We keep hearing the same thing from screening and genomics labs: they fill whole plates on one machine, pick single samples on another, and someone carries plates between the two. I want one benchtop liquid handling workstation with two arms that does both. It needs a 96-channel head, eight independent probes and two grippers for moving plates. We'd build 200 a year.

The head has to move 250 µL per channel in one stroke, and 5 µL to within 5 %. The probes should take 800 µL each, find the liquid surface themselves, and work in wells 9 mm apart as well as in tubes and bottles up to 45 mm apart. Give me at least 36 standard plate positions (ANSI/SLAS footprint), with at least 15 of them in reach of both the head and the probes. The heaviest thing a gripper carries is a full deep-well plate, 0.5 kg, and it mustn't drop it in a power cut. An arm should get from one end of its travel to the other in 2 s. People load it from the open front while it's switched on, so everything must stop within half a second when somebody reaches in. Used tips need somewhere to go.

The benches give us 1,900 mm of width, 950 mm of depth and 1,250 mm of height, and they carry 300 kg. Power is a 230 V socket with 1,000 W for this machine. We're a sheet metal and machining shop. At this volume I won't pay more than €10,000 for any single tool, and the whole thing has to cost under €45,000 to build. Tell me early if something in here doesn't fit.

## Design

The hardest moment is picking up tips. I allow 20 N a tip, so 96 at once need about 1,900 N, and the reaction runs through the arm, both rails and the deck. Everything else is lighter: a 0.5 kg plate, 60 N at most at a probe, and the arms' own inertia. I estimate the head arm at 35 kg and the probe arm at 26 kg.

**Two arms on one pair of rails**

An arm hung from a single rear support would leave the front clear. But 35 kg with its centre 0.3 m ahead of the rail puts 103 N m of twist into the rear extrusion. At mid-span that lets the front plate row drop by about 0.8 mm, and by nothing near the towers. So both arms are bridges, carried by a size 20 rail at the rear and a size 15 rail under a front support, 653 mm apart.

Separate rails for each arm would double the most expensive straight surfaces, and two bridges over one deck still couldn't pass each other. On shared rails, 1,536 mm between the towers less both saddles and their buffers leaves 983 mm of travel each. The head reaches seven of nine plate columns and the probes cover six. Four columns of five plates are common, and the grippers bring the rest across.

Each X motor stands still in a rear tower and pulls its arm by a 15 mm belt. At the rated 150 N the 24-tooth pulley needs 150 × 19.1 = 2.9 N m, or 0.57 N m ahead of a 5:1 gearbox, which suits a 200 W servo. With 100 N left for acceleration, 983 mm takes 983/700 + 0.24 = 1.6 s.

Each arm has two 10 mm aluminium beams, 123 mm deep. The tip load gives 950 N × 600 mm / 4 on each, about 6 MPa. The supports are extrusions, because I expect a die to fit the tool limit. Only the rail's seat and shoulder are milled.

**A deck that takes the push**

Nine 10 mm plates carry positions at 146 × 106 mm pitch. Two bins take four places, which leaves 41. A deck plate resting only on the front and rear tubes would sag about 12 mm under 1,900 N at the second row. I therefore put a cross-running tube under the deck between the first two rows, and tips are pressed on only there. Those eight positioners have 5 mm walls instead of 3 mm. All positioners are sawn from extrusion and milled. Their nests are 86 × 128.4 mm for a footprint of 85.48 × 127.76 mm, with a 30° lead-in.

The base is welded from 70 mm square steel tube. Towers, panels and the pump housing are laser-cut sheet, most of it bent, which is our own trade. The two rounded side covers are ABS, drawn hot over a one-sided tool. Injection moulds of that size would break the tool limit.

**Ninety-six channels**

A belt lift like the X drive would need 1,900 × 0.019 = 36 N m. A 12 × 4 ball screw needs 1,900 × 4 / (2π × 0.9) = 1.3 N m, so a 150 W servo can just drive it through a 1:1 belt for the short push. It has a brake. Its peak gives 1,900 N and no more, so the force at a tip has to be measured before release, and a stronger servo fitted unless that force is clearly below 20 N. Four miniature carriages guide the ram.

The pistons are 3 mm in diameter, 7.07 µL a millimetre, so 44 mm gives 311 µL. Pistons of 5 mm would need only 16 mm of stroke. But 5 % of 5 µL would then be 0.013 mm, against 0.035 mm with mine, which is 6° of the 2 mm screw. Headed and ground stainless pistons run in bought O-rings. The drive's 600 N allows 6 N a seal. Another 4 mm of travel pushes two rods and a plate that strips the tips.

**Eight probes in 9 mm each**

No 10 W motor fits on a block 8.8 mm thick, so the eight 22 mm gearmotors sit on the arm's rear plate. Each turns a 4 mm square shaft, along which that probe's pinion slides. The pinion lifts a hollow aluminium rack: 25 N × 9 mm = 0.23 N m, and 7.5 W at 300 mm/s, about what a 10 W motor gives through its gearbox.

A carriage is 34.7 mm long, so neighbours can't share a rail. The probes take four rails in turn, which gives each carriage 36 mm.

Eight separate Y drives would set any spacing, at the price of six more motors. Lazy tongs add up the play of every joint. I use a belt for the first block, a screw for the last, and a lever on each inner block whose rollers keep it midway between its neighbours. With 56 mm arms the levers lean 9° at 9 mm pitch and 63° at 50 mm, clear of both dead centres.

The syringe pumps are bought, because developing valves and glass for 1,600 a year wouldn't fit the cost. A 6.5 mm bore over 30 mm gives 995 µL. The steel stem is held only by plastic, so stem and conductive tip form the level sensor's electrode.

**Grippers**

One gripper runs along the outside of each arm's left beam. A rack column on a rail lifts it, the wrist turns 360°, and two opposed racks move the jaws from 75 to 100 mm. A spring of 0.6 mm wire closes them. At plate width it is stretched by about 20 mm, which I estimate at 10 N a finger. That holds 4.9 N of plate if rubber on plastic grips with a coefficient above 0.25. With 5 N a finger it would have to be above 0.5, which leaves little in hand. The lift has a brake.

**Leads, stopping and service**

Energy chains carry the leads in a tray along the rear, along the arms and up to each gripper. Drive boards ride on the arms, so one bus and one feed to each arm replace 20 motor leads in the long chains. Only X and the head's lift have absolute encoders. The Y slides home on steel pins, which saves money.

A light curtain closes the front. When a beam breaks the controller brakes all axes, and the heavier arm stops in 0.7 × 35 / 150 = 0.16 s. After 0.3 s a safety relay drops two contactors in series. A stop button on the left cover, near the front edge, does the same. Logic and encoders stay fed. The pumps' motors lie behind the contactors too: fed past them, they would stop only on the controller's command, and everything has to stop.

The base is welded first, then towers, rear support and X drives go on. Each arm is built on the bench and lowered on to its saddle. The front support follows and is set parallel, then panels, pumps, leads, deck and covers. The head comes off with four screws, plus four at the plunger, and two dowels locate it again. Once the nose and a square shaft's bush are off, that shaft draws out to the front.

**Against the brief**

The model that follows has no front screen and no top cover yet, which a safe stop calls for. Both hold up its release, and so do the three limits below that the controller has to keep.

- Size: met as drawn, within 1,900 × 950 × 1,250 mm, but the screen and top cover still have to fit in. 1,724 mm wide over the light switch and the stop button, 838 mm deep, and about 1,110 mm high over the probes' tube loops.
- Mass: not shown for the finished machine. It weighs 255 kg, or 276 kg with 41 full deep-well plates, and the bench carries 300 kg. The screen, top cover and other liquids have to be kept within the 24 kg left. If the machine rocks on two feet with both arms at one side, a rear foot can carry about 150 kg. Feet rated for just that would have nothing in hand, so these are steel ones rated for 300 kg, twice that load.
- Plates: met, 41 positions (36 asked), 20 of them shared (15 asked).
- Used tips: met, the head reaches the left bin and the probes the right one.
- Volumes: met, 311 and 995 µL for 250 and 800. The 0.76 mm probe lines limit suction, though: 0.1 mL/s through 3 m takes about 37 kPa, so 800 µL needs 8 s.
- 5 µL within 5 %: to be tested.
- Probe spacing: met, 9 to 50 mm, where 45 is enough.
- Liquid level sensing: to be tested.
- Crossing in 2 s: met by calculation, 1.6 s.
- Plate held without power: to be tested. The spring's 10 N a finger holds the plate at a coefficient of 0.25. Fully open, that becomes 2 × 17 = 34 N on the jaw motor, which is rated for 30 N and peaks at 60 N, so it still opens the jaws but can't hold them there for long. The controller allows it 45 N to home them on their open stops. X has no brake, though: an arm that a power cut sends into its 20 mm buffer at 0.7 m/s adds at least 0.5 × 0.7² / (2 × 0.02) = 6 N sideways, which asks for a coefficient of 0.4. Unless the pads prove to hold that, X needs a brake.
- Stop in half a second: missed. The curtain stands only 42 mm ahead of the arms' noses, and gripper fingers that turn at the front end of their travel swing about 10 mm past its beams, and a plate they hold nearly 50 mm. A held plate reaches 184 mm from the wrist's axis, so the controller lets that axis come within 200 mm of the beams only with the fingers across the deck. Even then a quick hand can touch a moving part before it stops, and the top is open. The risk assessment must settle this before we sell. A hand at 2 m/s covers 320 mm in 0.16 s, and the bench leaves the curtain 200 at most. So a clear screen must lock the front until every axis stands still, and a clear cover must close the top; loading then waits for that stop, and the front no longer stands open as the brief asks. The buyer still has to say whether that will do. Still to be worked out are how the screen opens within the bench's height and depth, what locks it, and how the cover clears the probes' tube loops and comes off for service.
- 1,000 W: met by calculation. The supplies can deliver 504 + 502 W and would draw more than the limit if every axis worked at once. The controller therefore holds them to 800 W together, which at 90 % efficiency is 800 / 0.9 = 890 W at the socket, so some moves have to wait.
- €45,000: not costed; parts and hours must be priced before release. Bought pumps, homing pins, extrusions and formed covers serve it.
- €10,000 a tool: not costed. I have avoided injection moulds, but the dies and the covers' forming tool still need quotes.

Three tight spots remain. A square shaft winds up by about 0.4 mm at a front probe under 25 N. At 9 mm pitch the probe blocks have 0.2 mm between them. The probe motors pass the right X belt by 3.5 mm.

design.py (build123d, millimetres) builds the pieces and their assembly, and ends with product, the parts list, where each made piece names the folder of its shop programs. Part 1 of 6:

FILE: design.py
"""Dual-arm liquid handling workstation: a 96-channel head, eight probes and two grippers.

x runs from the rear to the front, y from left to right, z up. Chassis pieces have the machine's origin;
the pieces of an arm, the pod, a probe or a gripper have their origin on the axis of that unit.
"""
import functools
import math
from contextlib import contextmanager
from itertools import product as combinations
from typing import NamedTuple

from build123d import *


FRONT, REAR, RIGHT, LEFT, UP, DOWN = (1, 0, 0), (-1, 0, 0), (0, 1, 0), (0, -1, 0), (0, 0, 1), (0, 0, -1)
SIDES = (-1, 1)
CUT = Mode.SUBTRACT
PITCH = {2: 0.4, 2.5: 0.45, 3: 0.5, 4: 0.7, 5: 0.8, 6: 1, 8: 1.25, 10: 1.5, 12: 1.5}  # ISO 261 coarse; M12 is the cable gland's, IEC 60423
CLEARANCE = {2: 2.4, 2.5: 2.9, 3: 3.4, 4: 4.5, 5: 5.5, 6: 6.6, 8: 9, 10: 11}  # ISO 273 medium
COUNTERBORE = {2: 4.4, 2.5: 5.2, 3: 6.2, 4: 8.2, 5: 9.5, 6: 11}


def both(v):
    return (-v, v)


def row(first, pitch, count):
    return [first + pitch * k for k in range(count)]


def grid(x, y, z):
    """Every point that these coordinates, or lists of them, give."""
    return list(combinations(*(v if isinstance(v, (list, tuple)) else [v] for v in (x, y, z))))


def along(point, way, far):
    return tuple(p + w * far for p, w in zip(point, way))


def against(way):
    return tuple(-w for w in way)


class Fixing(NamedTuple):
    """A set of screws: where they enter the tapped piece, the way they are driven, what they clamp and how deep the heads are sunk."""
    screw: str
    points: list
    way: tuple
    grip: float
    sink: float = 0

    @property
    def d(self):
        return float(self.screw.rpartition("M")[2].split("x")[0])

    @property
    def length(self):
        return float(self.screw.rpartition("x")[2])

    def on(self, side):
        """The same screws on the left (-1) or right (1)."""
        return self._replace(points=[(x, side * y, z) for x, y, z in self.points], way=(self.way[0], side * self.way[1], self.way[2]))

    def shifted(self, x=0, y=0, z=0):
        return self._replace(points=[(a + x, b + y, c + z) for a, b, c in self.points])

    def placed(self, place):
        """The same screws, with a piece that stands at this place."""
        ends = lambda v: tuple(round(c, 6) for c in v)
        return self._replace(points=[ends((place * Pos(p)).position) for p in self.points], way=ends(Axis((0, 0, 0), self.way).located(place).direction))


class Dowels(NamedTuple):
    """A set of dowels: their size, where they enter the piece that holds them, the way they are pressed, and how deep."""
    d: float
    length: float
    points: list
    way: tuple
    deep: float


# ---- Base and deck
HALF_WIDTH, INNER = 850, 768  # to the covers' faces, and to the towers' inner faces
SKIN = INNER - 4  # half the length of the panels between the side covers
TUBE, TUBE_WALL, TUBE_R, TUBE_END = 70, 3, 6, 8
BASE_Z = (20, 20 + TUBE)
TUBE_Z = BASE_Z[0] + TUBE / 2
REAR_TUBE_X, FRONT_TUBE_X = 43, 771
BACK = REAR_TUBE_X - TUBE / 2  # rear face of the structure
CROSS_Y = (-725, -390, 390, 725)
FOOT_Y, FOOT_PAD = 390, (50, 60, 8)
FOOT_Z = BASE_Z[0] - FOOT_PAD[2]
DECK_Z = (BASE_Z[1], 100)
DECK_X, EXTENSION_X = (14, 758), (118, 738)
COLUMN_PITCH, ROW_PITCH = 146, 106
COLUMNS, ROWS = row(-4 * COLUMN_PITCH, COLUMN_PITCH, 9), row(218, ROW_PITCH, 5)
EXTENSION_Y = 5 * COLUMN_PITCH
MIDDLE_TUBE_X = ROWS[0] + ROW_PITCH / 2  # under the two rows where tips are pressed on
GRID_HOLE, GRID_LINE = 4.2, (2, 0.4)
GRID_HOLES = grid(row(ROWS[0] - 0.4 * ROW_PITCH, ROW_PITCH / 5, 25), both(28), DECK_Z[1])
DECK_KNOBS = Fixing("Knob M6x16", grid((30, 748), 0, DECK_Z[0]), DOWN, 10)
EXTENSION_FIX = Fixing("ISO10642 M6x16", grid((190, 624), 0, DECK_Z[0]), DOWN, 10)

# ---- Positioners, bins, wash station
NEST = (86, 128.4)  # ANSI/SLAS 1-2004 microplate, 85.48 x 127.76, with play
NEST_Z, NEST_RIM, POSITIONER_L, POSITIONER_W = 152, 8, 103, 136
NEST_R, NEST_LEAD_IN = 1.5, (2.5, 30)  # under the standard's sharpest corner; the lead-in's height and angle
POSITIONER_FOOT, POSITIONER_LEG = (130, 5), 40
POSITIONER_WALL, TIP_POSITIONER_WALL = 3, 5
POSITIONER_FIX = Fixing("ISO4762 M5x14", [(0, 0, 0)], DOWN, POSITIONER_FOOT[1])
LOCATING_PIN, LOCATING_PIN_Y = (5, 10), 55
BIN, BIN_T, BIN_LIP = (139, 245, 290), 1.5, (6, 10)
BIN_X, BIN_Y = 297.5, 761
WASH, WASH_AT, WASH_Z, STAND_T = (94, 44, 122), (419, 690), 205, 2.5
WASH_FIX = Fixing("ISO4762 M5x14", grid(both(32), 0, WASH_Z), UP, STAND_T)
STAND_FIX = Fixing("ISO7380 M5x10", grid(both(16), -4, DECK_Z[1]), DOWN, STAND_T)

# ---- Towers and X supports
TOWER_T, TOWER_Z, TOWER_OUT, TOWER_LIP = 2.5, (22, 925), 834, 18
REAR_TOWER_X, FRONT_TOWER_X = (BACK, 112), (742, 803)
TOWER_IN = INNER + TOWER_T
BASE_BOLTS = Fixing("ISO4762 M10x16", grid(0, INNER, (TUBE_Z - 18, TUBE_Z + 18)), LEFT, TOWER_T)
REAR_BEAM_Z, REAR_BEAM_FRONT, REAR_BEAM_BOX, BEAM_WALL, REAR_BEAM_TOP = (480, 565), 115, 60, 4, 12
FRONT_BEAM_X, FRONT_BEAM_Z, FRONT_BEAM_FLOOR = (725, 785), (775, 928), 10
PORT, PORT_BOSS = 6.75, 15  # screw ports for M8
REAR_BEAM_BOLTS = Fixing("ISO4762 M8x20", [(36, INNER, 490), (82, INNER, 490), (53, INNER, 535)], LEFT, TOWER_T)
FRONT_BEAM_BOLTS = Fixing("ISO4762 M8x20", grid(775, INNER, (795, 880)), LEFT, TOWER_T)
SIDE_FRAME_T, SIDE_FRAME_X = 3, (10, 760)
REAR_LIP_FIX = Fixing("ISO7380 M4x8", grid((18, 101), TOWER_OUT, (60, 480, 890)), LEFT, SIDE_FRAME_T)
FRONT_LIP_FIX = Fixing("ISO7380 M4x8", grid(753, TOWER_OUT, (60, 480, 890)), LEFT, SIDE_FRAME_T)
TOWER_VENTS, TOWER_VENT = row(150, 20, 15), (18, 7)
CURTAIN_X, CURTAIN_Z, CURTAIN = 790, (92, 778), 20
CURTAIN_EYES = row(115, 25, 13) + row(440, 12.5, 26)  # from the sill to the fascia's lip
CURTAIN_FIX = Fixing("ISO7380 M4x8", grid(CURTAIN_X, TOWER_IN, (100, 768)), RIGHT, TOWER_T)
CAMERA_AT, CAMERA_BOX, CAMERA_D = (FRONT_TOWER_X[0], 804, 470), (52, 44, 56), 16
CAMERA_FIX = Fixing("ISO7380 M4x10", grid(0, 0, both(19)), REAR, TOWER_T)
CABLE_HOLE, TOWER_HOLES, STATUS_HOLE, TUBE_WAY = 22, [(36, 903, 30), (36, 200, 30), (90, 520, 14)], (793, 840), (17.5, 690)


class Guide(NamedTuple):
    """A profile rail and its block, in catalogue sizes."""
    name: str
    w: float
    h: float
    hole: float
    head: float
    sink: float
    top: float
    gap: float
    block_w: float
    block_l: float
    steel_l: float
    holes: tuple
    thread: float
    deep: float


GUIDE_20 = Guide("20", 20, 17.5, 6, 9.5, 8.5, 30, 4.6, 44, 77.5, 50.5, (36, 32), 5, 6)
GUIDE_15 = Guide("15", 15, 15, 4.5, 7.5, 5.3, 28, 4.3, 34, 61.4, 39.4, (26, 26), 4, 5)
GUIDE_12 = Guide("miniature 12", 12, 8, 3.5, 6, 4.5, 13, 3, 27, 34.7, 21.7, (15, 20), 3, 3.5)
GUIDE_9 = Guide("miniature 9", 9, 6.5, 3.5, 6, 3.5, 10, 2, 20, 28.9, 18.9, (10, 15), 3, 3)
REAR_RAIL_X, FRONT_RAIL_X, X_RAIL_L = 95, 748, 1520
X_RAIL_HOLES = row(-720, 120, 13)
RAIL_SHOULDER = (4, 1)  # each X rail is set against a shoulder, left where its seat is milled
REAR_RAIL_FIX = Fixing("ISO4762 M5x20", grid(REAR_RAIL_X, X_RAIL_HOLES, REAR_BEAM_Z[1]), DOWN, GUIDE_20.h - GUIDE_20.sink)
FRONT_RAIL_FIX = Fixing("ISO4762 M4x18", grid(FRONT_RAIL_X, X_RAIL_HOLES, FRONT_BEAM_Z[0]), UP, GUIDE_15.h - GUIDE_15.sink)


class Belting(NamedTuple):
    """A toothed pulley and its belt, in catalogue sizes."""
    pitch: float
    teeth: int
    od: float
    face: float
    flange: float
    flange_t: float
    hub: float
    hub_l: float
    bore: float
    belt_w: float
    belt_t: float

    @property
    def lead(self):
        return self.pitch * self.teeth

    @property
    def half(self):
        return self.face / 2 + self.flange_t


HTD5 = Belting(5, 24, 37, 17, 42, 1.5, 27, 8, 12, 15, 1.7)
HTD3 = Belting(3, 20, 18.3, 10.4, 23, 1.2, 14, 7.5, 6, 9, 1.25)


class Motor(NamedTuple):
    """A motor as sold: its front face lies on z = 0 and its shaft points up."""
    size: float
    square: bool
    length: float
    boss: tuple
    shaft: tuple
    holes: list
    thread: float


def square(pitch):
    return [(x, y) for x in both(pitch / 2) for y in both(pitch / 2)]


X_MOTOR = Motor(57, True, 135, (38, 2), (12, 40), square(47), 4)
Y_MOTOR = Motor(36, False, 100, (22, 2.5), (6, 28), square(20), 3)
HEAD_Z_MOTOR = Motor(42, True, 110, (22, 2), (6, 40), square(31), 3)
HEAD_D_MOTOR = Motor(42, True, 75, (22, 2), (8, 84), square(31), 3)
GRIPPER_Z_MOTOR = Motor(28, False, 78, (14, 2), (6, 24), [(0, -10.5), (0, 10.5)], 3)
WRIST_MOTOR = Motor(22, False, 66, (10, 2), (6, 19), [(0, -8.5), (0, 8.5)], 2)
JAW_MOTOR = Motor(13, False, 52, (6.5, 1.5), (3, 21), [(-5, 0), (5, 0)], 2)
PROBE_MOTOR = Motor(22, False, 62, (11, 2), (8, 14), [(0, -8.5), (0, 8.5)], 2)
SPAN_MOTOR = PROBE_MOTOR._replace(shaft=(8, 612))  # its shaft is the span's screw
FLAT, KEY, KEY_Z = 0.5, (4, 16, 2.5), 28  # the flat under each set screw; the X motor's key, DIN 6885, its depth in the shaft and its place
DOG = (2, 1.5)  # the point of an M3 set screw, ISO 4028

# ---- X drives: each motor stands in a rear tower, and the two belts lie one above the other
X_BELT_X, X_MOTOR_Y = 46, 801
SADDLE_X, SADDLE_Z = (73, 127), (REAR_BEAM_Z[1] + GUIDE_20.top, REAR_BEAM_Z[1] + GUIDE_20.top + 12)
SADDLE_MID = sum(SADDLE_Z) / 2
X_BELT_Z = {-1: SADDLE_MID - 21, 1: SADDLE_MID + 21}
X_IDLER_Y = {-1: 469, 1: -399}
X_SHELF_Z, X_SHELF = (20, 30), (58, 59)  # above the belt's middle
X_SHELF_FIX = Fixing("ISO4762 M4x14", grid(row(X_BELT_X - 14, 14, 3), TOWER_IN, 25), RIGHT, TOWER_T)
X_MOTOR_FIX = Fixing("ISO4762 M4x16", [(X_BELT_X + x, X_MOTOR_Y + y, X_SHELF_Z[1]) for x, y in X_MOTOR.holes], UP, 10)
X_IDLER_SLEEVE, X_IDLER_Z, ECCENTRIC = 20, (-15, 11), 3  # the eccentric stands at the middle of its take-up
X_CLAMP_L, X_CLAMP_CAP, X_CLAMP_Z, X_CLAMP_Y = 40, 6, (-33, 6), {-1: 0, 1: -60}
BELT_SQUEEZE, TOOTH_GAPS = 0.1, {HTD5: (3.1, 2.2, 7), HTD3: (2.05, 1.25, 6)}  # width, depth and count of the gaps that take a belt's teeth
X_CLAMP_FIX = Fixing("ISO4762 M5x25", grid(SADDLE_X[0], both(12), 0), FRONT, SADDLE_X[0] - X_BELT_X - HTD5.od / 2 + X_CLAMP_CAP)
BUFFER = (10, 20)

# ---- Covers and windows
COVER_T, COVER_R, COVER_DRAFT, COVER_RIM = 3, 16, 3, INNER - 3
COVER_Z, COVER_FRONT = (25, 939), 812
COVER_SLOPE = ((COVER_FRONT, 873), (777, 937))
COVER_BEVEL = ((806, 350), (770, 937))  # the crease of the bevel on the side face
RECESS_Y, RECESS_DRAFT, RECESS_R = TOWER_OUT + SIDE_FRAME_T + COVER_T, 18, (7, 2)
PANE_T, WINDOW_FRAME_T, WINDOW_HOLE = 4, 1.5, 6.5
WINDOW = [(114, COVER_Z[0], 6), (735, COVER_Z[0], 6), (735, 372, 200), (697, 800, 46), (114, 800, 70)]
OPENING = [(141, 110, 12), (707, 110, 12), (707, 368, 180), (672, 772, 24), (141, 772, 46)]
WINDOW_SCREWS = [(268, 786), (580, 786), (127, 720), (690, 720), (127, 501), (709, 501), (127, 284), (721, 284), (127, 68), (721, 68)]
WINDOW_FIX = Fixing("Capped M4x14", [(x, TOWER_OUT + SIDE_FRAME_T, z) for x, z in WINDOW_SCREWS], LEFT, COVER_T + PANE_T + WINDOW_FRAME_T)
INLET_WINDOW, INLET_AT, INLET_CUT, HOST_AT, HOST_CUT = ((21, 88), (163, 287)), (64, 225), (28, 68), (35, 252), (13, 12)
INLET_PLATE_Y = (TOWER_OUT + SIDE_FRAME_T, TOWER_OUT + SIDE_FRAME_T + 2)
INLET_PLATE_FIX = Fixing("ISO7380 M3x6", grid((34, 78), INLET_PLATE_Y[0], (152, 298)), LEFT, 2)
INLET_FLANGE, INLET_DEPTH = 3, 30
INLET_FIX = Fixing("ISO7380 M3x12", grid(INLET_AT[0], INLET_PLATE_Y[0], (INLET_AT[1] - 41, INLET_AT[1] + 41)), LEFT, INLET_FLANGE + 2)
INLET_BOX, INLET_BOX_WALL, GLAND_D = (38, 47, 94), (2.5, 3, 11), 12  # shuts in the inlet's live terminals
GLAND_AT, EARTH_GLAND_AT = ((INLET_AT[0], 803, INLET_AT[1] + end * INLET_BOX[2] / 2) for end in (1, -1))  # one for the mains lead, one for the earth lead
HOST_FIX = Fixing("ISO7380 M3x6", grid(HOST_AT[0], INLET_PLATE_Y[0], (HOST_AT[1] - 14, HOST_AT[1] + 14)), LEFT, 2)
SWITCH_AT, SWITCH_D = (774, 198), 22
STOP_AT, STOP_HEAD = (774, 290), (40, 22)  # the stop button on the left cover; its head's diameter and height
PANEL_T, TRIM_T = 1.5, 2
PANEL_X = BACK - PANEL_T
LOWER_PANEL_Z, UPPER_PANEL_Z = (60, 522), (524, TOWER_Z[1])
PANEL_SCREWS = row(-720, 360, 5)
PANEL_TUBE_FIX = Fixing("ISO7380 M4x8", grid(BACK, PANEL_SCREWS, 72), FRONT, PANEL_T)
LOWER_PANEL_FIX = Fixing("ISO7380 M4x8", grid(BACK, PANEL_SCREWS, 508), FRONT, PANEL_T)
UPPER_PANEL_FIX = Fixing("ISO7380 M4x8", grid(BACK, PANEL_SCREWS, 536), FRONT, PANEL_T)
VENTS, VENT = [(y, z) for y in row(-642, 43.5, 4) for z in (165, 178, 318, 331)], (33, 6)
CABLE_PORTS, CABLE_PORT = (-582, 0), (100, 26)
SHELF_X, SHELF_Z, SHELF_FLANGE, SHELF_HOLES = (BACK, 128), 885, 25, {-1: (24, 35), 1: (24, 75)}
SHELF_REAR_FIX = Fixing("ISO7380 M3x6", grid(BACK, PANEL_SCREWS, 870), FRONT, PANEL_T)
SHELF_END_FIX = Fixing("ISO7380 M3x6", grid((40, 80), INNER, 870), LEFT, TOWER_T)
HOOD_HALF, HOOD_TOP, HOOD_R = 470, 1010, 30
HOOD_FRONT_FIX = Fixing("ISO7380 M3x6", grid(SHELF_X[1], (-440, 0, 440), 870), REAR, PANEL_T)
HOOD_REAR_FIX = Fixing("ISO7380 M3x6", grid(PANEL_X, (-440, 0, 440), 912), FRONT, PANEL_T)
HOOD_ENDS = (-HOOD_HALF + 2, HOOD_HALF - 20)
HOOD_END_FIX = Fixing("ISO7380 M3x6", grid((20, 116), 12, SHELF_Z), DOWN, PANEL_T)
FAN, FAN_AT = (80, 25, 71.5), (66, 950)
FAN_FIX = Fixing("ISO7380 M4x8", [(FAN_AT[0] + x, PANEL_T, FAN_AT[1] + z) for x, z in square(FAN[2])], RIGHT, PANEL_T)
SUPPLY, SUPPLY_X, SUPPLY_Y = (81, 232, 31), 80, (-285, -45)
SUPPLY_FIX = Fixing("ISO7380 M4x5", grid(both(25), both(75), 0), UP, PANEL_T)
SWITCHGEAR = {"Safety relay": ((22.5, 95), (92,)), "Contactor": ((45, 73), (130, 180)), "Shunt regulator": ((20, 60), (216,))}  # width and height, and the places on the shelf
SWITCHGEAR_L, SWITCHGEAR_FOOT = 64, (80, 2)
SWITCHGEAR_FIX = Fixing("ISO7380 M3x6", grid(both(36), 0, 0), DOWN, SWITCHGEAR_FOOT[1])
GROMMETS = {"Mains grommet 2.5": (12.5, 8, TOWER_T), "Mains grommet 1.5": (12.5, 8, PANEL_T), "Chain grommet": (20, 15, PANEL_T)}  # hole, bore, sheet
MAINS_D, EARTH_D, MAINS_TOWER_HOLE, MAINS_HOOD_HOLE = 7, 3, (85, 903), (117, 930)  # the mains lead has a way of its own
P_CLIP, P_CLIP_AT = (10, 1.2, 10.5), [(95, y, SHELF_Z) for y in (540, 700)]  # width, band, and from the lead to the screw
P_CLIP_FIX = Fixing("ISO7380 M3x6", [along(p, FRONT, P_CLIP[2]) for p in P_CLIP_AT], DOWN, 2 * P_CLIP[1])
EARTH_STUDS = {sheet: Fixing("ISO7380 M4x16", [point], way, t) for sheet, point, way, t in (
    ("Right rear tower", (45, TOWER_IN, 165), RIGHT, TOWER_T), ("Rear shelf", (24, -100, SHELF_Z), UP, PANEL_T), ("Hood", (PANEL_X, -140, 960), FRONT, PANEL_T))}  # each on a spot that is masked from the paint
RING_TERMINAL, LOCK_WASHER, EARTH_NUT = (8.5, 4.3, 0.8), (8, 4.3, 0.5), (7, 3.2)  # DIN 6798 A, pressed flat; ISO 4032
BOARD_T, SPACER = 1.6, (6, 6)
CONTROLLER, CONTROLLER_T, CONTROLLER_AT, CONTROLLER_HOLES = (200, 100), 2, (68, 330), (190, 90)
CONTROLLER_PLUGS = {"24 V in": (-93, -26), "drive 24 V in": (-93, -4), "drive 48 V in": (-93, 18), "left X": (-80, 43), "right X": (-56, 43), "head Z": (-32, 43), "left sockets": (4, 43),
                    "right sockets": (24, 43), "left chain": (-56, -43), "right chain": (-32, -43), "pumps": (-80, -43), "safety": (0, -44), "fan": (18, -44), "deck light": (29, -44),
                    "status bar": (56, -44), "host": (94, 0)}  # pin 1 of each, from the board's middle
CONTROLLER_FIX = Fixing("ISO4762 M3x10", grid(both(CONTROLLER_HOLES[1] / 2), both(CONTROLLER_HOLES[0] / 2), 0), DOWN, SPACER[1] + CONTROLLER_T).shifted(*CONTROLLER_AT, SHELF_Z)
TRAY_X, TRAY_Z = (BACK, 48.5), 646
TUBE_SLEEVE, TUBE_SLEEVE_Z = (8, 6), (REAR_BEAM_Z[1] - 8, TRAY_Z + 4)  # leads the probes' tubes up behind the X belt
TRAY_FIX = Fixing("ISO7380 M3x6", grid(BACK, (-660, -220, 220, 660), 658), FRONT, PANEL_T)
FASCIA = [(FRONT_BEAM_X[0], FRONT_BEAM_Z[1] + TRIM_T), (774, FRONT_BEAM_Z[1] + TRIM_T), (806, 872), (806, 757), (780, 757)]
FASCIA_FIX = Fixing("ISO7380 M4x8", grid(745, PANEL_SCREWS, FRONT_BEAM_Z[1]), DOWN, TRIM_T)
LIP_X = (780, 838)
LIP_FIX = Fixing("ISO7380 M3x6", grid(790, PANEL_SCREWS, FASCIA[-1][1]), UP, TRIM_T)
STATUS_BAR = (16, 3)
SILL_X, SILL_Z = (760, FRONT_TUBE_X + TUBE / 2 + TRIM_T), (COVER_Z[0], 104)
SILL_FIX = Fixing("ISO7380 M4x8", grid(SILL_X[1] - TRIM_T, (-600, -200, 200, 600), 38), REAR, TRIM_T)
DECK_LIGHT, DECK_LIGHT_X = (16, 1200, 10), 72
DECK_LIGHT_FIX = Fixing("ISO4762 M3x16", grid(DECK_LIGHT_X, both(585), REAR_BEAM_Z[1] - REAR_BEAM_TOP), UP, DECK_LIGHT[2])
SOCKETS_X, SOCKETS_Y, SOCKETS_Z, SOCKET_Y = 60, 728, (130, 475), 745
SOCKETS_FIX = Fixing("ISO7380 M3x6", grid(SOCKETS_X + 10, INNER, (150, 302, 455)), RIGHT, PANEL_T)
CAN_Z, TEACH_Z, DSUB, DSUB_CUT = (422, 387, 232, 197), 162, (12.6, 31), (11.2, 19.8)  # DE-9, IEC 60807-3: its body is 10.7 x 19.3
DSUB_FIX = Fixing("Jack M3x6", grid(SOCKETS_X, SOCKET_Y, both(12.5)), REAR, 1)
USB_Z, USB_CUT = row(261, 16.5, 7), (17, 115)
USB_FIX = Fixing("ISO7380 M3x6", grid(SOCKETS_X - PANEL_T, SOCKET_Y + 14, (USB_Z[0], USB_Z[-1])), REAR, PANEL_T)
DOOR_Y, HINGE_Y, HINGE_LEAF = (790, 829), 787, 12
DOOR_KNOBS = Fixing("Thumb M4x8", grid(REAR_TOWER_X[1], 817, (145, 460)), REAR, PANEL_T)
HINGE_FIX = Fixing("ISO7380 M3x6", grid(REAR_TOWER_X[1], HINGE_Y - 8, (160, 302.5, 445)), REAR, PANEL_T + 1)
HINGE_DOOR_FIX = Fixing("ISO7380 M3x3", grid(REAR_TOWER_X[1] + PANEL_T, HINGE_Y + 8, (160, 302.5, 445)), REAR, 1.6)

# ---- Pumps
PUMP_BOX_Y, PUMP_BOX_Z, PUMP_BOX_X, PUMP_BOX_T, PUMP_FACE = (452, 702), (130, 470), (BACK, 145), 2, 122
PUMP_Y, VALVE_Z = row(sum(PUMP_BOX_Y) / 2 - 66, 44, 4), (406, 253)
PUMP_SLOT, PUMP_STROKE, VALVE, SYRINGE_X = (28, 100), 30, (27, 18), 9
PUMP, PUMP_LEAD, PUMP_SCREW_X = (95, 42, 108, 28), 2, -13  # depth, width, below and above the valve
THUMB_Z, SYRINGE = -66, (9, 6.5, -56)  # 1 mL in 30 mm
SYRINGE_COLLAR, VALVE_PORT = (11, 7, 20), 6.35  # diameter, length and flutes; 1/4-28
VALVE_FIX = Fixing("ISO7380 M2.5x20", grid(0, both(9.5), 0), REAR, 15.5, VALVE[1] - 15.5)
THUMB_FIX = Fixing("Thumb M4x12", [(SYRINGE_X - 4, 0, THUMB_Z)], REAR, 8)
PUMP_FIX = Fixing("ISO7380 M3x6", grid(-PANEL_T, both(15), 21), REAR, PANEL_T)
PUMP_BOX_FIX = Fixing("ISO7380 M4x6", grid(BACK, (478, 676), (150, 450)), FRONT, PANEL_T)
PUMP_PLATE_FIX = Fixing("ISO7380 M3x6", grid(PUMP_FACE - 13, 123, (150, 300, 450)), LEFT, PUMP_BOX_T)
PUMP_HOOD, PUMP_HOOD_Z = (20, 121), (-9, 31, 50)
PUMP_HOOD_FIX = Fixing("ISO4762 M3x5", grid(0, both(52), 43), REAR, 0)  # a hood is hung over their heads, and locked by the screw between them
PUMP_HOOD_SLOT = (6.5, 6)  # its width, and how far it runs on into the hood's top
PUMP_HOOD_LOCK = Fixing("ISO7380 M3x6", [(0, 0, 43)], REAR, PANEL_T)
PUMP_FACE_SCREWS = Fixing("ISO7380 M3x4", grid(0, both(105), -38), REAR, 0)
MANIFOLD, MANIFOLD_AT, GALLERY = (30, 20, 100), (75, PUMP_BOX_Y[0] + PUMP_BOX_T + 10, 280), (2, 92)  # the gallery's place and length
MANIFOLD_PORTS = grid(-MANIFOLD[0] / 2, 0, row(18, 10, len(PUMP_Y) * len(VALVE_Z)))
FITTINGS = {"Inlet fitting": (10, 7, 14, 20, 6.35), "Port fitting": (6, 5, 8, 14, 3.175)}  # thread and its length, hexagon, height, tube
SUPPLY_HOLE, VALVE_TUBE_Z = (472, 215), 24
MANIFOLD_FIX = Fixing("ISO7380 M3x6", grid(11, -MANIFOLD[1] / 2, (15, 85)), RIGHT, PUMP_BOX_T)

# ---- Arms: y = 0 on the head's axis, or on the row of probes
ARM_Y = {-1: -545, 1: 385}  # where the left (-1) and right (1) arm stand
ARM_HOME = {-1: -603, 1: 690}
X_TRAVEL = 983
BEAM_Y = {-1: (-105, 105), 1: (-53, 53)}
SADDLE_Y, X_BLOCK_Y = {-1: (-145, 145), 1: (-125, 58)}, {-1: (-90, 90), 1: (-75, 15)}
NOSE_Y, NOSE_Z, NOSE_X, NOSE_CHAMFER = {-1: (-130, 130), 1: (-90, 64)}, {-1: (568, 738), 1: (580, 738)}, (716, 748), 16
ARM_COVER_Z, ARM_COVER_X, ARM_NOTCH = {-1: (568, 812), 1: (588, 725)}, (118, 715), (173, 612)
STANDOFF_L, COVER_HEM = {-1: 78, 1: 50}, {-1: 12, 1: 42}  # of the left and right cover of each arm
BEAM_X, BEAM_Z, BEAM_T, END_T = (117, 720), (SADDLE_Z[1], 730), 10, 10
END_TOP, REAR_TOP = 739, 741
BEAM_WINDOWS, BEAM_WINDOW = row(225, 130, 4), (84, 657, 684)
SADDLE_BLOCK_FIX = Fixing("ISO4762 M5x12", [(REAR_RAIL_X + x, y, SADDLE_Z[0]) for x in both(16) for y in both(18)], DOWN, 6.5, 5.5)
SADDLE_FIX = {-1: Fixing("ISO4762 M4x16", grid(122, (-60, 0, 60), SADDLE_Z[1]), UP, 7.5, 4.5), 1: Fixing("ISO4762 M4x16", grid(122, (-40, -12, 12, 40), SADDLE_Z[1]), UP, 7.5, 4.5)}
BEAM_REAR_FIX = Fixing("ISO4762 M5x20", grid(122, -BEAM_T / 2, (652, 700)), LEFT, BEAM_T)
BEAM_FRONT_FIX = Fixing("ISO4762 M5x20", grid(BEAM_X[1], 0, (632, 698)), REAR, END_T)
HANGER_X, HANGER_HALF, HANGER_Z = (BEAM_X[1], 767), 20, (END_TOP, FRONT_BEAM_Z[0] - GUIDE_15.top)
HANGER_FIX = Fixing("ISO4762 M4x16", grid(725, both(12), END_TOP), DOWN, 8)
HANGER_BLOCK_FIX = Fixing("ISO4762 M4x12", [(FRONT_RAIL_X + x, y, HANGER_Z[1]) for x, y in square(26)], UP, 8)
NOSE_FIX = Fixing("ISO7380 M3x8", grid(725, 0, (622, 670, 718)), LEFT, PANEL_T)
STANDOFF_FIX = Fixing("Standoff M4x8", grid((138, 706), BEAM_T / 2, (616, 678)), LEFT, 0)
POD_RAIL_Z, GRIPPER_RAIL_Z, Y_RAIL_X = 640, 700, (131, 717)
Y_RAIL_FIX = Fixing("ISO4762 M3x8", grid(row(149, 50, 12), BEAM_T / 2, 0), LEFT, GUIDE_12.h - GUIDE_12.sink)
Y_MOTOR_X, Y_IDLER_X, Y_BELT_Z, Y_SHELF_Z = 94.5, 705, 752, (BEAM_Z[1], BEAM_Z[1] + 6)
Y_TAKE_UP = 3  # the motor's shelf slides so far each way, to take the belt and to tighten it; the idler's eccentric trims it
Y_SHELF_FIX = Fixing("ISO4762 M4x14", grid((123, 136), 0, BEAM_Z[1]), DOWN, 6)
Y_MOTOR_FIX = Fixing("ISO7380 M3x10", [(Y_MOTOR_X + x, y, BEAM_Z[1]) for x, y in Y_MOTOR.holes], DOWN, 6)
Y_IDLER_SLEEVE, Y_IDLER_Z, Y_ECCENTRIC = 10, (BEAM_Z[1] - Y_BELT_Z, 8), 1
Y_IDLER_FIX = Fixing("ISO4762 M5x40", [(Y_IDLER_X, Y_ECCENTRIC, BEAM_Z[1])], DOWN, Y_IDLER_Z[1] - Y_IDLER_Z[0])
Y_CLAMP_FACE, Y_CLAMP_L, Y_CLAMP_CAP, Y_CLAMP_Z = 18, 20, 4.5, (733, 760)
Y_CLAMP_FIX = Fixing("ISO4762 M3x20", grid(both(5.5), 0, 739), LEFT, Y_CLAMP_FACE - HTD3.od / 2 + Y_CLAMP_CAP)
DRIVE_BOARD, DRIVE_BOARD_HOLES, DRIVE_BOARD_Z = (108, 71), (100, 63), 686.5
DRIVE_PLUGS = {"bus in": (-44, -29), "bus out": (27, -29), "level sensors": (-6, -30), "brake": (16, -30), **{f"motor {k + 1}": (x, 30) for k, x in enumerate((-42, -17, 6, 29))}}
DRIVE_BOARD_FIX = Fixing("ISO4762 M3x14", [(x, BEAM_T / 2, DRIVE_BOARD_Z + z) for x in both(DRIVE_BOARD_HOLES[0] / 2) for z in both(DRIVE_BOARD_HOLES[1] / 2)], LEFT, SPACER[1] + BOARD_T)
DRIVE_BOARDS = {-1: BEAM_WINDOWS[1:3], 1: BEAM_WINDOWS}


class Chain(NamedTuple):
    """An energy chain: its outside, its wall and the radius of its bend, in catalogue sizes, and its number of links with both end brackets."""
    wide: float
    high: float
    wall: float
    radius: float
    links: int

    def bend(self, fixed, moving):
        """Where its bend begins. All places count the way the chain runs from its fixed end; both ends by their outer edge."""
        return (self.links * CHAIN_LINK - math.pi * self.radius + fixed + moving) / 2

    def lying(self, fixed, moving):
        """The links before the bend."""
        return int((self.bend(fixed, moving) - fixed) // CHAIN_LINK)


# ---- X chains: they lie back to back in the tray, each fixed near the middle of its end's travel
X_CHAIN, CHAIN_LINK, CHAIN_X = Chain(22, 22, 2.5, 48, 35), 20, 34.5
CHAIN_FIXED, CHAIN_AT = {-1: -86, 1: 150}, {-1: 15, 1: -38}  # the right end lies back on its arm, so that its loop stays clear of the tower
CHAIN_LINKS = {arm: X_CHAIN.lying(arm * CHAIN_FIXED[arm], arm * (ARM_Y[arm] + CHAIN_AT[arm]) - CHAIN_LINK / 2) for arm in SIDES}
CHAIN_BRACKET_T, CHAIN_BRACKET_Y = 3, (5, 25)
CHAIN_Z = (TRAY_Z + PANEL_T, REAR_TOP + CHAIN_BRACKET_T)  # under the lower and the upper run
CHAIN_FIX = Fixing("ISO7380 M3x5", grid(both(4.5), 0, 0), DOWN, X_CHAIN.wall)
CHAIN_BRACKET_FIX = Fixing("ISO4762 M3x10", grid(BEAM_X[0] + END_T / 2, (CHAIN_BRACKET_Y[0] + 5, CHAIN_BRACKET_Y[1] - 5), REAR_TOP), DOWN, CHAIN_BRACKET_T)

# ---- Y chains: a gripper's lies in a tray inside the arm's left (-1) cover, the pod's inside the right (1) one; y from the beam's middle
Y_CHAIN = {-1: X_CHAIN._replace(radius=38, links=20), 1: X_CHAIN._replace(radius=38, links=21)}
Y_CHAIN_FIXED, Y_CHAIN_AT = {-1: 395, 1: 384}, {-1: -25, 1: -32}
Y_TRAY_X, Y_TRAY_Z, Y_TRAY_W, Y_TRAY_LIP, Y_TRAY_WEB, POD_TRAY_X = (131, 711), {-1: 691, 1: 737}, 31, 12, (670, 686), 200
Y_CHAIN_Y = {side: side * (BEAM_T / 2 + STANDOFF_L[side] - Y_TRAY_W / 2) for side in SIDES}
Y_CHAIN_Z = {side: Y_TRAY_Z[side] + 2 * Y_CHAIN[side].radius for side in SIDES}  # under the upper run
Y_CHAIN_FIX = CHAIN_FIX._replace(points=[(y, x, z) for x, y, z in CHAIN_FIX.points])
LOOM_D, LOOM_CLIP, LOOM_POST_Y = 12, (10, 1.2, 12), {-1: (-70, 70), 1: (-4, 38)}  # a gripper's leads cross its arm in two clips on posts
LOOM_POSTS = {arm: STANDOFF_FIX._replace(points=grid(BEAM_X[0] + END_T / 2, LOOM_POST_Y[arm], REAR_TOP), way=DOWN) for arm in SIDES}
LOOM_CLIP_FIX = Fixing("ISO7380 M4x10", [(0, 0, STANDOFF_L[1])], DOWN, 2 * LOOM_CLIP[1])

# ---- Pod: x = y = 0 on the head's axis
HEAD_X, HEAD_Y_RANGE, HEAD_Z_TRAVEL = 343, (186, 666), 300
CHEEK_Y, CHEEK_HALF, CHEEK_Z, POD_TOP = (79, 87), 48, (575, 995), 1005
POD_BLOCKS = both(30)
CHEEK_BLOCK_FIX = Fixing("ISO4762 M3x8", [(c + x, CHEEK_Y[1], POD_RAIL_Z + z) for c in POD_BLOCKS for x in both(7.5) for z in both(10)], RIGHT, 4.8, 3.2)
Z_RAIL_Z = (CHEEK_Z[0], 980)
Z_RAIL_FIX = Fixing("ISO4762 M3x8", grid(0, CHEEK_Y[0], row(605, 50, 8)), RIGHT, GUIDE_12.h - GUIDE_12.sink)
POD_TOP_FIX = Fixing("ISO4762 M4x20", grid(both(30), sum(CHEEK_Y) / 2, CHEEK_Z[1]), DOWN, POD_TOP - CHEEK_Z[1])
CROSS_BAR_T, CROSS_BAR_Z = 11, (CHEEK_Z[0], 587)
CROSS_BAR_FIX = Fixing("ISO4762 M4x16", grid(CHEEK_HALF, both(sum(CHEEK_Y) / 2), 581), REAR, 6.5, 4.5)
TOWER_PLATE_HALF, TOWER_PLATE_Z, TOWER_SLOT = 90, (660, 1040), (40, 690, 955)
TOWER_PLATE_FIX = Fixing("ISO7380 M3x8", grid(CHEEK_HALF, both(sum(CHEEK_Y) / 2), (680, 960)), REAR, TRIM_T)
POD_BRACKET_X, POD_BRACKET_Z = (-47, -21), 778  # for the Y chain
POD_BRACKET_FIX = Fixing("ISO7380 M3x8", grid(-42, CHEEK_Y[1], (785, 797)), LEFT, TRIM_T)
RAM_Y, RAM_HALF, RAM_Z, RAM_BLOCKS = (60, CHEEK_Y[0] - GUIDE_12.top), 20, (628, 965), (903, 946)
RAM_BLOCK_FIX = Fixing("ISO4762 M3x6", [(x, RAM_Y[1], c + z) for c in RAM_BLOCKS for x in both(10) for z in both(7.5)], RIGHT, 2.8, 3.2)
YOKE_Z = (RAM_Z[1], RAM_Z[1] + 10)
YOKE_FIX = Fixing("ISO4762 M3x18", grid(both(15), sum(RAM_Y) / 2, RAM_Z[1]), DOWN, 10)
Z_SCREW_X, Z_MOTOR_X, Z_SCREW, Z_LEAD, Z_BELT_Z = -30, 22.5, (12, 651, CHEEK_Z[1] - 2), 4, POD_TOP + 17.5
Z_TAKE_UP, Z_BUFFER_AT = (-4, 1), (-10, 42, YOKE_Z[1])  # the motor slides so far, to take the belt and to tighten it
Z_NUT = (24, 25, 40, 30, 10)  # body and its length, flange, its flats and thickness
Z_CLIP = (16, 8, 1)  # DIN 6799 8, the nut's lower stop
Z_CLIP_Z = YOKE_Z[0] - Z_NUT[4] - HEAD_Z_TRAVEL - Z_CLIP[2]
Z_NUT_FIX = Fixing("ISO4762 M4x18", [(Z_SCREW_X + x, y, YOKE_Z[0]) for x in both(8) for y in both(14)], UP, Z_NUT[4])
Z_SUPPORT = (26, 35, 5)  # pilot, flange, its thickness
Z_SUPPORT_FIX = Fixing("ISO4762 M3x14", [(Z_SCREW_X + x, y, POD_TOP) for x, y in square(26)], DOWN, Z_SUPPORT[2])
Z_MOTOR_FIX = Fixing("ISO4762 M3x14", [(Z_MOTOR_X + x, y, CHEEK_Z[1]) for x, y in HEAD_Z_MOTOR.holes], DOWN, POD_TOP - CHEEK_Z[1])
HEAD_FRAME_HALF, HEAD_FRAME_Z = 44, (618, RAM_Z[0])
HEAD_FRAME_FIX = Fixing("ISO4762 M3x14", grid(both(14), sum(RAM_Y) / 2 - 0.2, RAM_Z[0]), UP, 6.5, 3.5)
BRIDGE_Z = (724, 732)
BRIDGE_FIX = Fixing("ISO10642 M3x14", grid(both(8), RAM_Y[0], 728), LEFT, RAM_Y[1] - RAM_Y[0])
D_MOTOR_FIX = Fixing("ISO4762 M3x12", [(x, y, BRIDGE_Z[1]) for x, y in HEAD_D_MOTOR.holes], UP, 8)
D_STROKE, D_EJECT, D_LEAD = 44, 4, 2
D_NUT, D_CARRIER, D_CARRIER_TOP = (14, 12, 28, 4), (28, 44, 5), 668
D_NUT_FIX = Fixing("ISO4762 M3x10", [(x, y, D_CARRIER_TOP) for x, y in square(15)], DOWN, D_NUT[3])

# ---- 96-channel head
WELL = 9  # ANSI/SLAS 4-2004 well pitch
CHANNELS = [(x, y) for x in row(-3.5 * WELL, WELL, 8) for y in row(-5.5 * WELL, WELL, 12)]
HEAD, HEAD_R, HEAD_Z = (82, 124), 3, (517, 524, 562, HEAD_FRAME_Z[0])  # underside, step, seam, top
ISLAND, SEAL_Z, SEAL_FLOOR = (74, 119), 576, 581
O_RING, O_RING_GLAND = (2.8, 1), (4.6, 1.3)  # ISO 3601, squeezed by a fifth
PISTON, PISTON_HEAD, PISTON_BORE = (3, 63), (4, 2), 3.3  # 7.07 microlitres a millimetre
PISTON_PLATE, PISTON_PLATE_Z, PLUNGER_TOP = (71, 105.4), (586, 592), 599
MANDREL = (4, 7, 5.2, 4.4, 12, 1.6)  # shank and its length, root, nose, length, bore
EJECTOR, EJECTOR_Z, EJECTOR_T = (74, 115), (507, HEAD_Z[0]), 2.5
EJECTOR_ROD_Y, EJECTOR_SPRING_Z, EJECTOR_ROD, EJECTOR_SPRING = 53.5, (545, 575), (2.9, 2.42, 1.9), (4.4, 0.6, 38)
E_CLIP = (4.5, 0.5)  # DIN 6799 1.9
EJECTOR_GROOVE = (EJECTOR_SPRING_Z[1] - 0.05, EJECTOR_SPRING_Z[1] + E_CLIP[1])
HEAD_STACK_FIX = Fixing("ISO4762 M3x40", grid(both(27), both(56), SEAL_Z), UP, 31, SEAL_Z - 31 - HEAD_Z[0])
HEAD_FIX = Fixing("ISO4762 M3x18", grid(both(27), both(57.5), HEAD_Z[3]), DOWN, 10)
HEAD_DOWELS = Dowels(3, 10, [(side * 20.5, side * 57.5, HEAD_Z[3]) for side in SIDES], UP, 5)
PLUNGER_FIX = Fixing("ISO10642 M3x12", grid(both(27), both(36), PISTON_PLATE_Z[1]), DOWN, PLUNGER_TOP - PISTON_PLATE_Z[1])
D_CARRIER_FIX = Fixing("ISO4762 M3x10", [(x, y, PLUNGER_TOP) for x, y in square(25.4)], DOWN, D_CARRIER[2])

# ---- Probes: x = y = 0 on a probe's axis
PROBE_X, PROBE_Y_RANGE, PROBE_TRAVEL, SPAN_MOST, PROBES = 397, (172, 648), 250, 50, 8
BLOCK_HALF, BLOCK_Z, LID_T, SPAN_RESERVE = 30.5, (612, 756), 1.5, 0.2  # the gap between two blocks at the well pitch; the span is homed with it shut
BLOCK_X = (-(WELL - SPAN_RESERVE) / 2, (WELL - SPAN_RESERVE) / 2 - LID_T)
BLOCK_MID = sum(BLOCK_X) / 2
PROBE_RAILS = [(1, GRIPPER_RAIL_Z), (-1, POD_RAIL_Z), (1, POD_RAIL_Z), (-1, GRIPPER_RAIL_Z)]  # side and height; the probes take them in turn
SHOE_X, SHOE_Y, SHOE_HALF, SHOE_BLOCK = (-28, 4), (BLOCK_HALF + 0.5, BEAM_Y[1][1] - BEAM_T / 2 - GUIDE_12.top), 16.5, -16
SHOE_FIX = Fixing("ISO10642 M3x10", grid(BLOCK_MID, BLOCK_HALF, both(12)), LEFT, SHOE_Y[1] - BLOCK_HALF)
SHOE_BLOCK_FIX = Fixing("ISO7380 M3x5", [(SHOE_BLOCK + x, SHOE_Y[1], z) for x in both(7.5) for z in both(10)], RIGHT, 2, 2)
MODULE, PINION_TEETH, BACKLASH, FINE_BACKLASH = 1, 18, 0.1, 0.03
PINION_R, PINION_BOSS, PROBE_PINION_W = MODULE * PINION_TEETH / 2, 7.98, 4.2
PINION_BUSH, PINION_BUSH_FLANGE = (10, 8.05, 1.4), (12, 0.7)  # seat, bore and length; one in the block and one in the lid
BAR, BAR_Z, BAR_BORE, BAR_TEETH, BAR_PIN_Z = (5.5, 10), (586, 1008), 3.3, (618, 985), 594.5
BAR_SHOULDER, BAR_PLAY, BAR_ROOM = (0.8, 2.5), 0.04, 0.4  # the running faces beside the rack: their width and place; a side's play in the guides; room in the block
BAR_GUIDE = (30, 6, 2)  # an acetal guide in a notch at each end of the block: length, height, and the notch's radius
BAR_GUIDE_FIX = Fixing("ISO10642 M2.5x12", grid(0, both(11), 0), DOWN, BAR_GUIDE[1])
BAR_GUIDE_Z = {-1: BLOCK_Z[0] + BAR_GUIDE[1], 1: BLOCK_Z[1] - BAR_GUIDE[1]}
SHAFT_Y, SHAFT, SHAFT_X, SHAFT_POINT = BAR[1] / 2 - MODULE + PINION_R, 4, (121.5, 729), (1.5, 2.5)  # the point's radius and length
SHAFTS = [(SHAFT_Y * (-1) ** k, 644 + 23 * (k // 2)) for k in range(PROBES)]
BUSH, JOURNAL = (8, 4, 8), 3.95  # in the front plate
SPAN_AT, SPAN_NUT, SPAN_LEAD = (-22.5, 733.5), (12, 18, 29, 3), 24  # the nut's body and length, its flange's length and thickness
SPAN_NUT_FIX = Fixing("ISO10642 M3x10", [(BLOCK_X[1], SPAN_AT[0], SPAN_AT[1] + z) for z in both(9.5)], REAR, LID_T + SPAN_NUT[3])
PROBE_MOTOR_FIX = Fixing("ISO4762 M2x10", [(BEAM_X[0], y + v, z) for y, z in (*SHAFTS, SPAN_AT) for _, v in PROBE_MOTOR.holes], REAR, 7, 3)
LID_FIX = Fixing("ISO10642 M2x6", grid(BLOCK_X[1], both(21), 616) + [(BLOCK_X[1], 22, 739), (BLOCK_X[1], -21, 751)], REAR, LID_T)

TAB_Y, TAB_Z, TAB_SLOT = (7, 31), (619, 627), (7, 3.4, 13)  # a slotted tab on each side of the front block: the slot's length, width and place
TAB_FIX = Fixing("ISO4762 M2x8", grid(BLOCK_X[1], (22, 27), sum(TAB_Z) / 2), REAR, 2 * LID_T)
BELT_BRACKET_X, BELT_BRACKET_Y, BELT_BRACKET_Z = (BLOCK_X[0] - Y_CLAMP_L, BLOCK_X[0]), (14, BEAM_Y[1][1] - Y_CLAMP_FACE), (722, 756)
BELT_BRACKET_FIX = Fixing("ISO4762 M3x25", grid(BLOCK_X[0], 22, (728, 750)), FRONT, Y_CLAMP_L)
LEVER, LEVER_ARM, LEVER_Y, LEVER_Z = (8, 5), 56, -BLOCK_HALF - 1, 802  # width and thickness, from the pivot to each roller, its near face and its pivot
LEVER_BEARING, ROLLER = (3, 6, 2.5, 4.3), (5, 3, 0.7, 2.5)  # MR63, two in each lever; the roller's diameter, width, collar and stud
LEVER_ANGLE = math.degrees(math.asin(WELL / LEVER_ARM))  # from upright
LEVER_PIVOT = Dowels(LEVER_BEARING[0], 12, [(BLOCK_MID, -BLOCK_HALF, LEVER_Z)], RIGHT, 6)
TRACK, TRACK_Z, HORN_TOP = (ROLLER[0] + 0.03, 3.5), (21, 59), 864  # a roller's slot: width and depth, its ends from the pivot; the top of the block's horn
SENSOR_X, SENSOR_Y, SENSOR_Z, SENSOR_POCKET = (-4.2, BAR[0] / 2 + 0.05), (-10, 27), (568, 603), ((8.5, 25.5), (574, 597))
SENSOR_LID_FIX = Fixing("ISO10642 M2x6", grid(SENSOR_X[1], (-7.5, 23.5), (SENSOR_Z[0] + 3, SENSOR_Z[1] - 3)), REAR, LID_T)
SENSOR_BOARD, SENSOR_FLOOR, CONTACT, CONTACT_Z = (16, 22, 0.8), -1.5, (1, 10.5), 582
LEAD_AT, LEAD_D, BOOT = (0.75, SENSOR_Y[1], 591.5), 1.8, (3, 5, 14)  # the boot's neck, root and length
STEM, STEM_Z, STEM_NECK, STEM_THREAD = (4, 1.7), (511, 583.5), (3.2, 4), 17.5  # it ends short of the bar: only plastic holds the sensing electrode
PROBE_TUBE, TUBE_LOOP = (1.6, 0.76), 470  # PTFE; its free length from the guide to the bar
PROBE_NOSE, PROBE_SHANK = (5, 6, 1), (3, 5)  # diameter, length and bore; thread and length
SPIGOT, SPIGOT_POINT = (1.2, 5.3, 0.5), (0.7, 1.8)  # diameter, length and bore; its point enters the tube, and the stem's bore squeezes the spread tube by a fifth
PROBE_SOCKET, PROBE_RELIEF = (1.5, 2.2), (2.3, 1)  # the mouth takes a hexagon key, for 0.25 N m; the thread's relief
SLEEVE, SLEEVE_NECK, EAR = (8, 5.2, 4.1), 6, (8.5, 2.5)  # outside, and the bores over mandrel and stem; the ear's reach and thickness
STRIP_ROD, STRIP_ROD_AT, STRIP_ROD_Z = 2, (1.7, 6.2), (SENSOR_Z[0] - EAR[1], BLOCK_Z[0] - 2)
STRIP_SPRING, STRIP_SPRING_L = (5, 0.4, 40), 30  # outside, wire, free length; fitted
PROBE_LIFT = BLOCK_Z[0] - SENSOR_Z[1]  # the overtravel that strips a tip
STRIP_STROKE = PROBE_LIFT - (BLOCK_Z[0] - STRIP_ROD_Z[1])
LEAD_SOCKET_X, LEAD_SOCKET_Y, LEAD_SOCKET_T = (396, 468), (72, 104), 16
LEAD_SOCKET_FIX = Fixing("ISO7380 M3x8", grid((406, 458), 80, ARM_COVER_Z[1][0]), DOWN, PANEL_T)
TUBE_GUIDE_X, TUBE_GUIDE_TOP, TUBE_GUIDE_W = (250, 605), 783, 32
TUBE_HOLES = row(336, 30, PROBES)  # about the middle of the probes' travel
TUBE_GUIDE_FIX = Fixing("ISO7380 M3x4", grid((275, 580), BEAM_Y[1][1] + BEAM_T / 2 + STANDOFF_L[1], 715), LEFT, PANEL_T)

# ---- Grippers: x = y = 0 on the wrist's axis
GRIPPER_X, GRIPPER_Y_RANGE, GRIPPER_TRAVEL, JAW_TRAVEL = {-1: 506, 1: 492}, (205, 655), 300, 12.5
GRIPPER_OFF = BEAM_T / 2 + 40  # from the middle of the left beam
SLED_X, SLED_Y, SLED_Z, SLED_BLOCKS = (-55, 40), (19, 27), (630, Y_CHAIN_Z[-1] - TRIM_T), (-38, -2)
SLED_FIX = Fixing("ISO4762 M3x8", [(c + x, SLED_Y[1], GRIPPER_RAIL_Z + z) for c in SLED_BLOCKS for x in both(7.5) for z in both(10)], RIGHT, 4.8, 3.2)
COLUMN_X, COLUMN, COLUMN_Z, COLUMN_TEETH, COLUMN_BLOCKS = 25, (10, 12), (607, 1040), (635, 1000), (650, 695)
COLUMN_BACK = SLED_Y[0] - GUIDE_9.top
COLUMN_PINION = (COLUMN_BACK - COLUMN[1] + MODULE - PINION_R, 655)
COLUMN_RAIL_Z = (612, COLUMN_Z[1])
COLUMN_RAIL_FIX = Fixing("ISO4762 M3x8", grid(COLUMN_X, COLUMN_BACK, row(646, 60, 7)), LEFT, GUIDE_9.h - GUIDE_9.sink)
COLUMN_BLOCK_FIX = Fixing("ISO4762 M3x6", [(COLUMN_X + x, SLED_Y[0], c + z) for c in COLUMN_BLOCKS for x in both(7.5) for z in both(5)], LEFT, 3.4, 4.6)
BRACKET_X = (7, 13)
BRACKET_FIX = Fixing("ISO4762 M3x12", grid(10, SLED_Y[0], (641, 669)), LEFT, 4.8, 3.2)
GRIPPER_MOTOR_FIX = Fixing("ISO10642 M3x10", [(BRACKET_X[0], COLUMN_PINION[0], COLUMN_PINION[1] + v) for _, v in GRIPPER_Z_MOTOR.holes], REAR, 6)
PINION_HUB, PINION_W = (14, 6.5), 10
BOX, BOX_Z, BOX_WALL, BOX_R, BOX_BASE, BOX_CAP = (80, 52), (519, 610), 3, 3.5, 14, 10
BOX_BASE_FIX = Fixing("ISO10642 M3x10", grid(both(24), BOX[1] / 2 - BOX_WALL, BOX_Z[0] + 7), LEFT, BOX_WALL)
BOX_CAP_FIX = Fixing("ISO10642 M3x10", grid((-30, 10), BOX[1] / 2 - BOX_WALL, BOX_Z[1] - 5), LEFT, BOX_WALL)
COLUMN_FIX = Fixing("ISO4762 M5x16", [(COLUMN_X, COLUMN_BACK - COLUMN[1] / 2, COLUMN_Z[0])], UP, BOX_CAP - 3)
COLUMN_STOP = Dowels(4, SLED_Z[0] - BOX_Z[1] + 8, [(34, sum(SLED_Y) / 2, SLED_Z[0])], UP, 8)
Z_CHAIN, Z_CHAIN_AT, Z_CHAIN_FIXED = Chain(12, 15, 2, 28, 32), (-2.5, 11), 810  # it stands on the sled's mast and arches over to the cap, where its middle lies at Z_CHAIN_AT
MAST_X, MAST_Y, MAST_TOP = Z_CHAIN_AT[0] - 2 * Z_CHAIN.radius - Z_CHAIN.high / 2, (4, 32), 835
MAST_FIX = Fixing("ISO7380 M3x8", grid(both(6), sum(SLED_Y) / 2, SLED_Z[1]), DOWN, TRIM_T)
Z_CHAIN_FIX = Fixing("ISO10642 M2x6", grid(0, both(3), 0), DOWN, Z_CHAIN.wall)
Z_CHAIN_SEAT = Location(Plane((MAST_X, Z_CHAIN_AT[1], Z_CHAIN_FIXED + CHAIN_LINK / 2), x_dir=RIGHT, z_dir=FRONT))
Z_CHAIN_FOOT_FIX = Fixing("ISO7380 M3x8", grid(15.5, (Z_CHAIN_AT[1] - 4, Z_CHAIN_AT[1] + 4), BOX_Z[1]), DOWN, 2.5)
WRIST_BEARING, WRIST_TEETH, WRIST_GEAR = (17, 26, 5, 19.9), 30, (7, 25, 7)  # 6803; the gear's width, hub and its length
WRIST_LIP = (23.5, 1)  # bore and height of the lip under the lower bearing
WRIST_BEARING_Z = (BOX_Z[0] + WRIST_LIP[1], BOX_Z[0] + BOX_BASE - WRIST_BEARING[2])
WRIST_MOTOR_X, WRIST_PLATE_Z = -MODULE * (WRIST_TEETH + PINION_TEETH) / 2, (552, 555)
WRIST_PLATE_FIX = Fixing("ISO4762 M3x8", grid(-31, both(18), WRIST_PLATE_Z[0]), DOWN, 3)
WRIST_MOTOR_FIX = Fixing("ISO10642 M2x6", [(WRIST_MOTOR_X, v, WRIST_PLATE_Z[1]) for _, v in WRIST_MOTOR.holes], UP, 3)
JAW_BOX, JAW_BOX_Z, JAW_WALL, JAW_ROOF = (38, 100), (481, 515), 4, 510
WRIST_FLANGE = (34, 3)
WRIST_FIX = Fixing("ISO4762 M2.5x8", grid(both(12.5), both(4), JAW_BOX_Z[1]), UP, JAW_BOX_Z[1] - JAW_ROOF)
JAW_MOTOR_FIX = Fixing("ISO4762 M2x8", [(x, y, JAW_BOX_Z[1]) for x, y in JAW_MOTOR.holes], UP, JAW_BOX_Z[1] - JAW_ROOF)
HOME_SWITCH_AT, HOME_SWITCH, MAGNET = (14, -18), (5, 25, 0.5), (4, 2)  # the wrist's Hall switch: thread, length, how far it stands out
JAW_RAIL_Y, JAW_BLOCK_Y = (4.5, 49.5), 20
JAW_RAIL_FIX = Fixing("ISO4762 M3x8", grid(0, row(19.5, 20, 2), JAW_ROOF), UP, GUIDE_9.h - GUIDE_9.sink)
JAW_STOPS = Dowels(2, 10, [(side * 7.5, side * (JAW_BLOCK_Y + JAW_TRAVEL + GUIDE_9.block_l / 2 + 1), JAW_ROOF) for side in SIDES], UP, JAW_BOX_Z[1] - JAW_ROOF)
JAW_MODULE, JAW_RACK, SLIDER_Y, SLIDER_Z, SLIDER_HALF = 0.6, (-59, 7), (19, 40), (486, JAW_ROOF - GUIDE_9.top), 11.5
JAW_PINION_R, JAW_GEAR_W, JAW_HUB, SLIDER_ROOT = JAW_MODULE * PINION_TEETH / 2, 7, (8, 10), (3, 11)
SLIDER_FOOT, RACK_ROOM = (32, 476), 0.5  # where the finger's foot begins, and its underside; round the other jaw's rack
SLIDER_FIX = Fixing("ISO4762 M3x6", [(x, JAW_BLOCK_Y + y, SLIDER_Z[1]) for x, y in ((7.5, -5), (7.5, 5), (-7.5, 5))], UP, 3.4, 10.6)
RACK_END_FIX = Fixing("ISO4762 M2x4", [(8.8, JAW_RACK[0], SLIDER_Z[0] + JAW_GEAR_W / 2)], RIGHT, 0)
JAW_SCREW_Z = JAW_GEAR_W + JAW_HUB[1] / 2  # the pinion's set screw, reached through the housing's rear wall
JAW_SPRING, JAW_SPRING_L, JAW_SPRING_Z = (4, 0.6, 42), 52, 483.5  # outside, wire, free length; fitted: it keeps a plate gripped without power
SPRING_ANCHOR = Dowels(2.5, 10, [(0, JAW_SPRING_L / 2 + 1.25, SLIDER_Z[0])], UP, 5.5)
FINGER_T, PAD_X, PAD_Z = 5, 115, (412, 418)
FINGER = [(-10, 485, 2), (-10, 475, 3), (36, 475, 4), (108, 423, 3), (108, PAD_Z[1]), (122, PAD_Z[1]), (122, 426, 3), (40, 485, 5)]
FINGER_FIX = Fixing("ISO4762 M3x12", grid(both(5), SLIDER_Y[1], 480.5), LEFT, FINGER_T)
PAD_L, PAD_T, HOLDER_W = 34, 1, 8
HOLDER_FIX = Fixing("ISO4762 M2x8", grid((PAD_X - 3.5, PAD_X + 3.5), SLIDER_Y[1] + FINGER_T / 2, PAD_Z[1]), UP, 3.8, 2.2)

# ---- The pins that end the Y slides at the rear, where they are homed: behind the pod, the first probe and a gripper
Y_STOPS = {name: Dowels(4, 16, [(rear - GUIDE_12.block_l / 2 - 2, -BEAM_T / 2, z + 10)], RIGHT, 8) for name, rear, z in (
    ("pod", HEAD_Y_RANGE[0] + POD_BLOCKS[0], POD_RAIL_Z), ("probes", PROBE_Y_RANGE[0] + SHOE_BLOCK, PROBE_RAILS[0][1]), ("gripper", GRIPPER_Y_RANGE[0] + SLED_BLOCKS[0], GRIPPER_RAIL_Z))}


# ================================================================ Features, used inside a piece's builder
LOW = (Align.CENTER, Align.CENTER, Align.MIN)
LEAD_IN = 0.4
ACROSS = {"X": Plane.YZ, "Y": Plane.XZ, "Z": Plane.XY}


def block(x, y, z, mode=Mode.ADD):
    """A box between three pairs of coordinates."""
    with Locations((min(x), min(y), min(z))):
        Box(*(abs(b - a) for a, b in (x, y, z)), align=(Align.MIN,) * 3, mode=mode)


def rounds(d, points, way, length, mode=Mode.ADD):
    """Cylinders from these points along the way."""
    with Locations(*[Plane(p, z_dir=way) for p in points]):
        Cylinder(d / 2, length, align=LOW, mode=mode)


def holes(d, points, way, depth):
    rounds(d, points, way, depth, CUT)
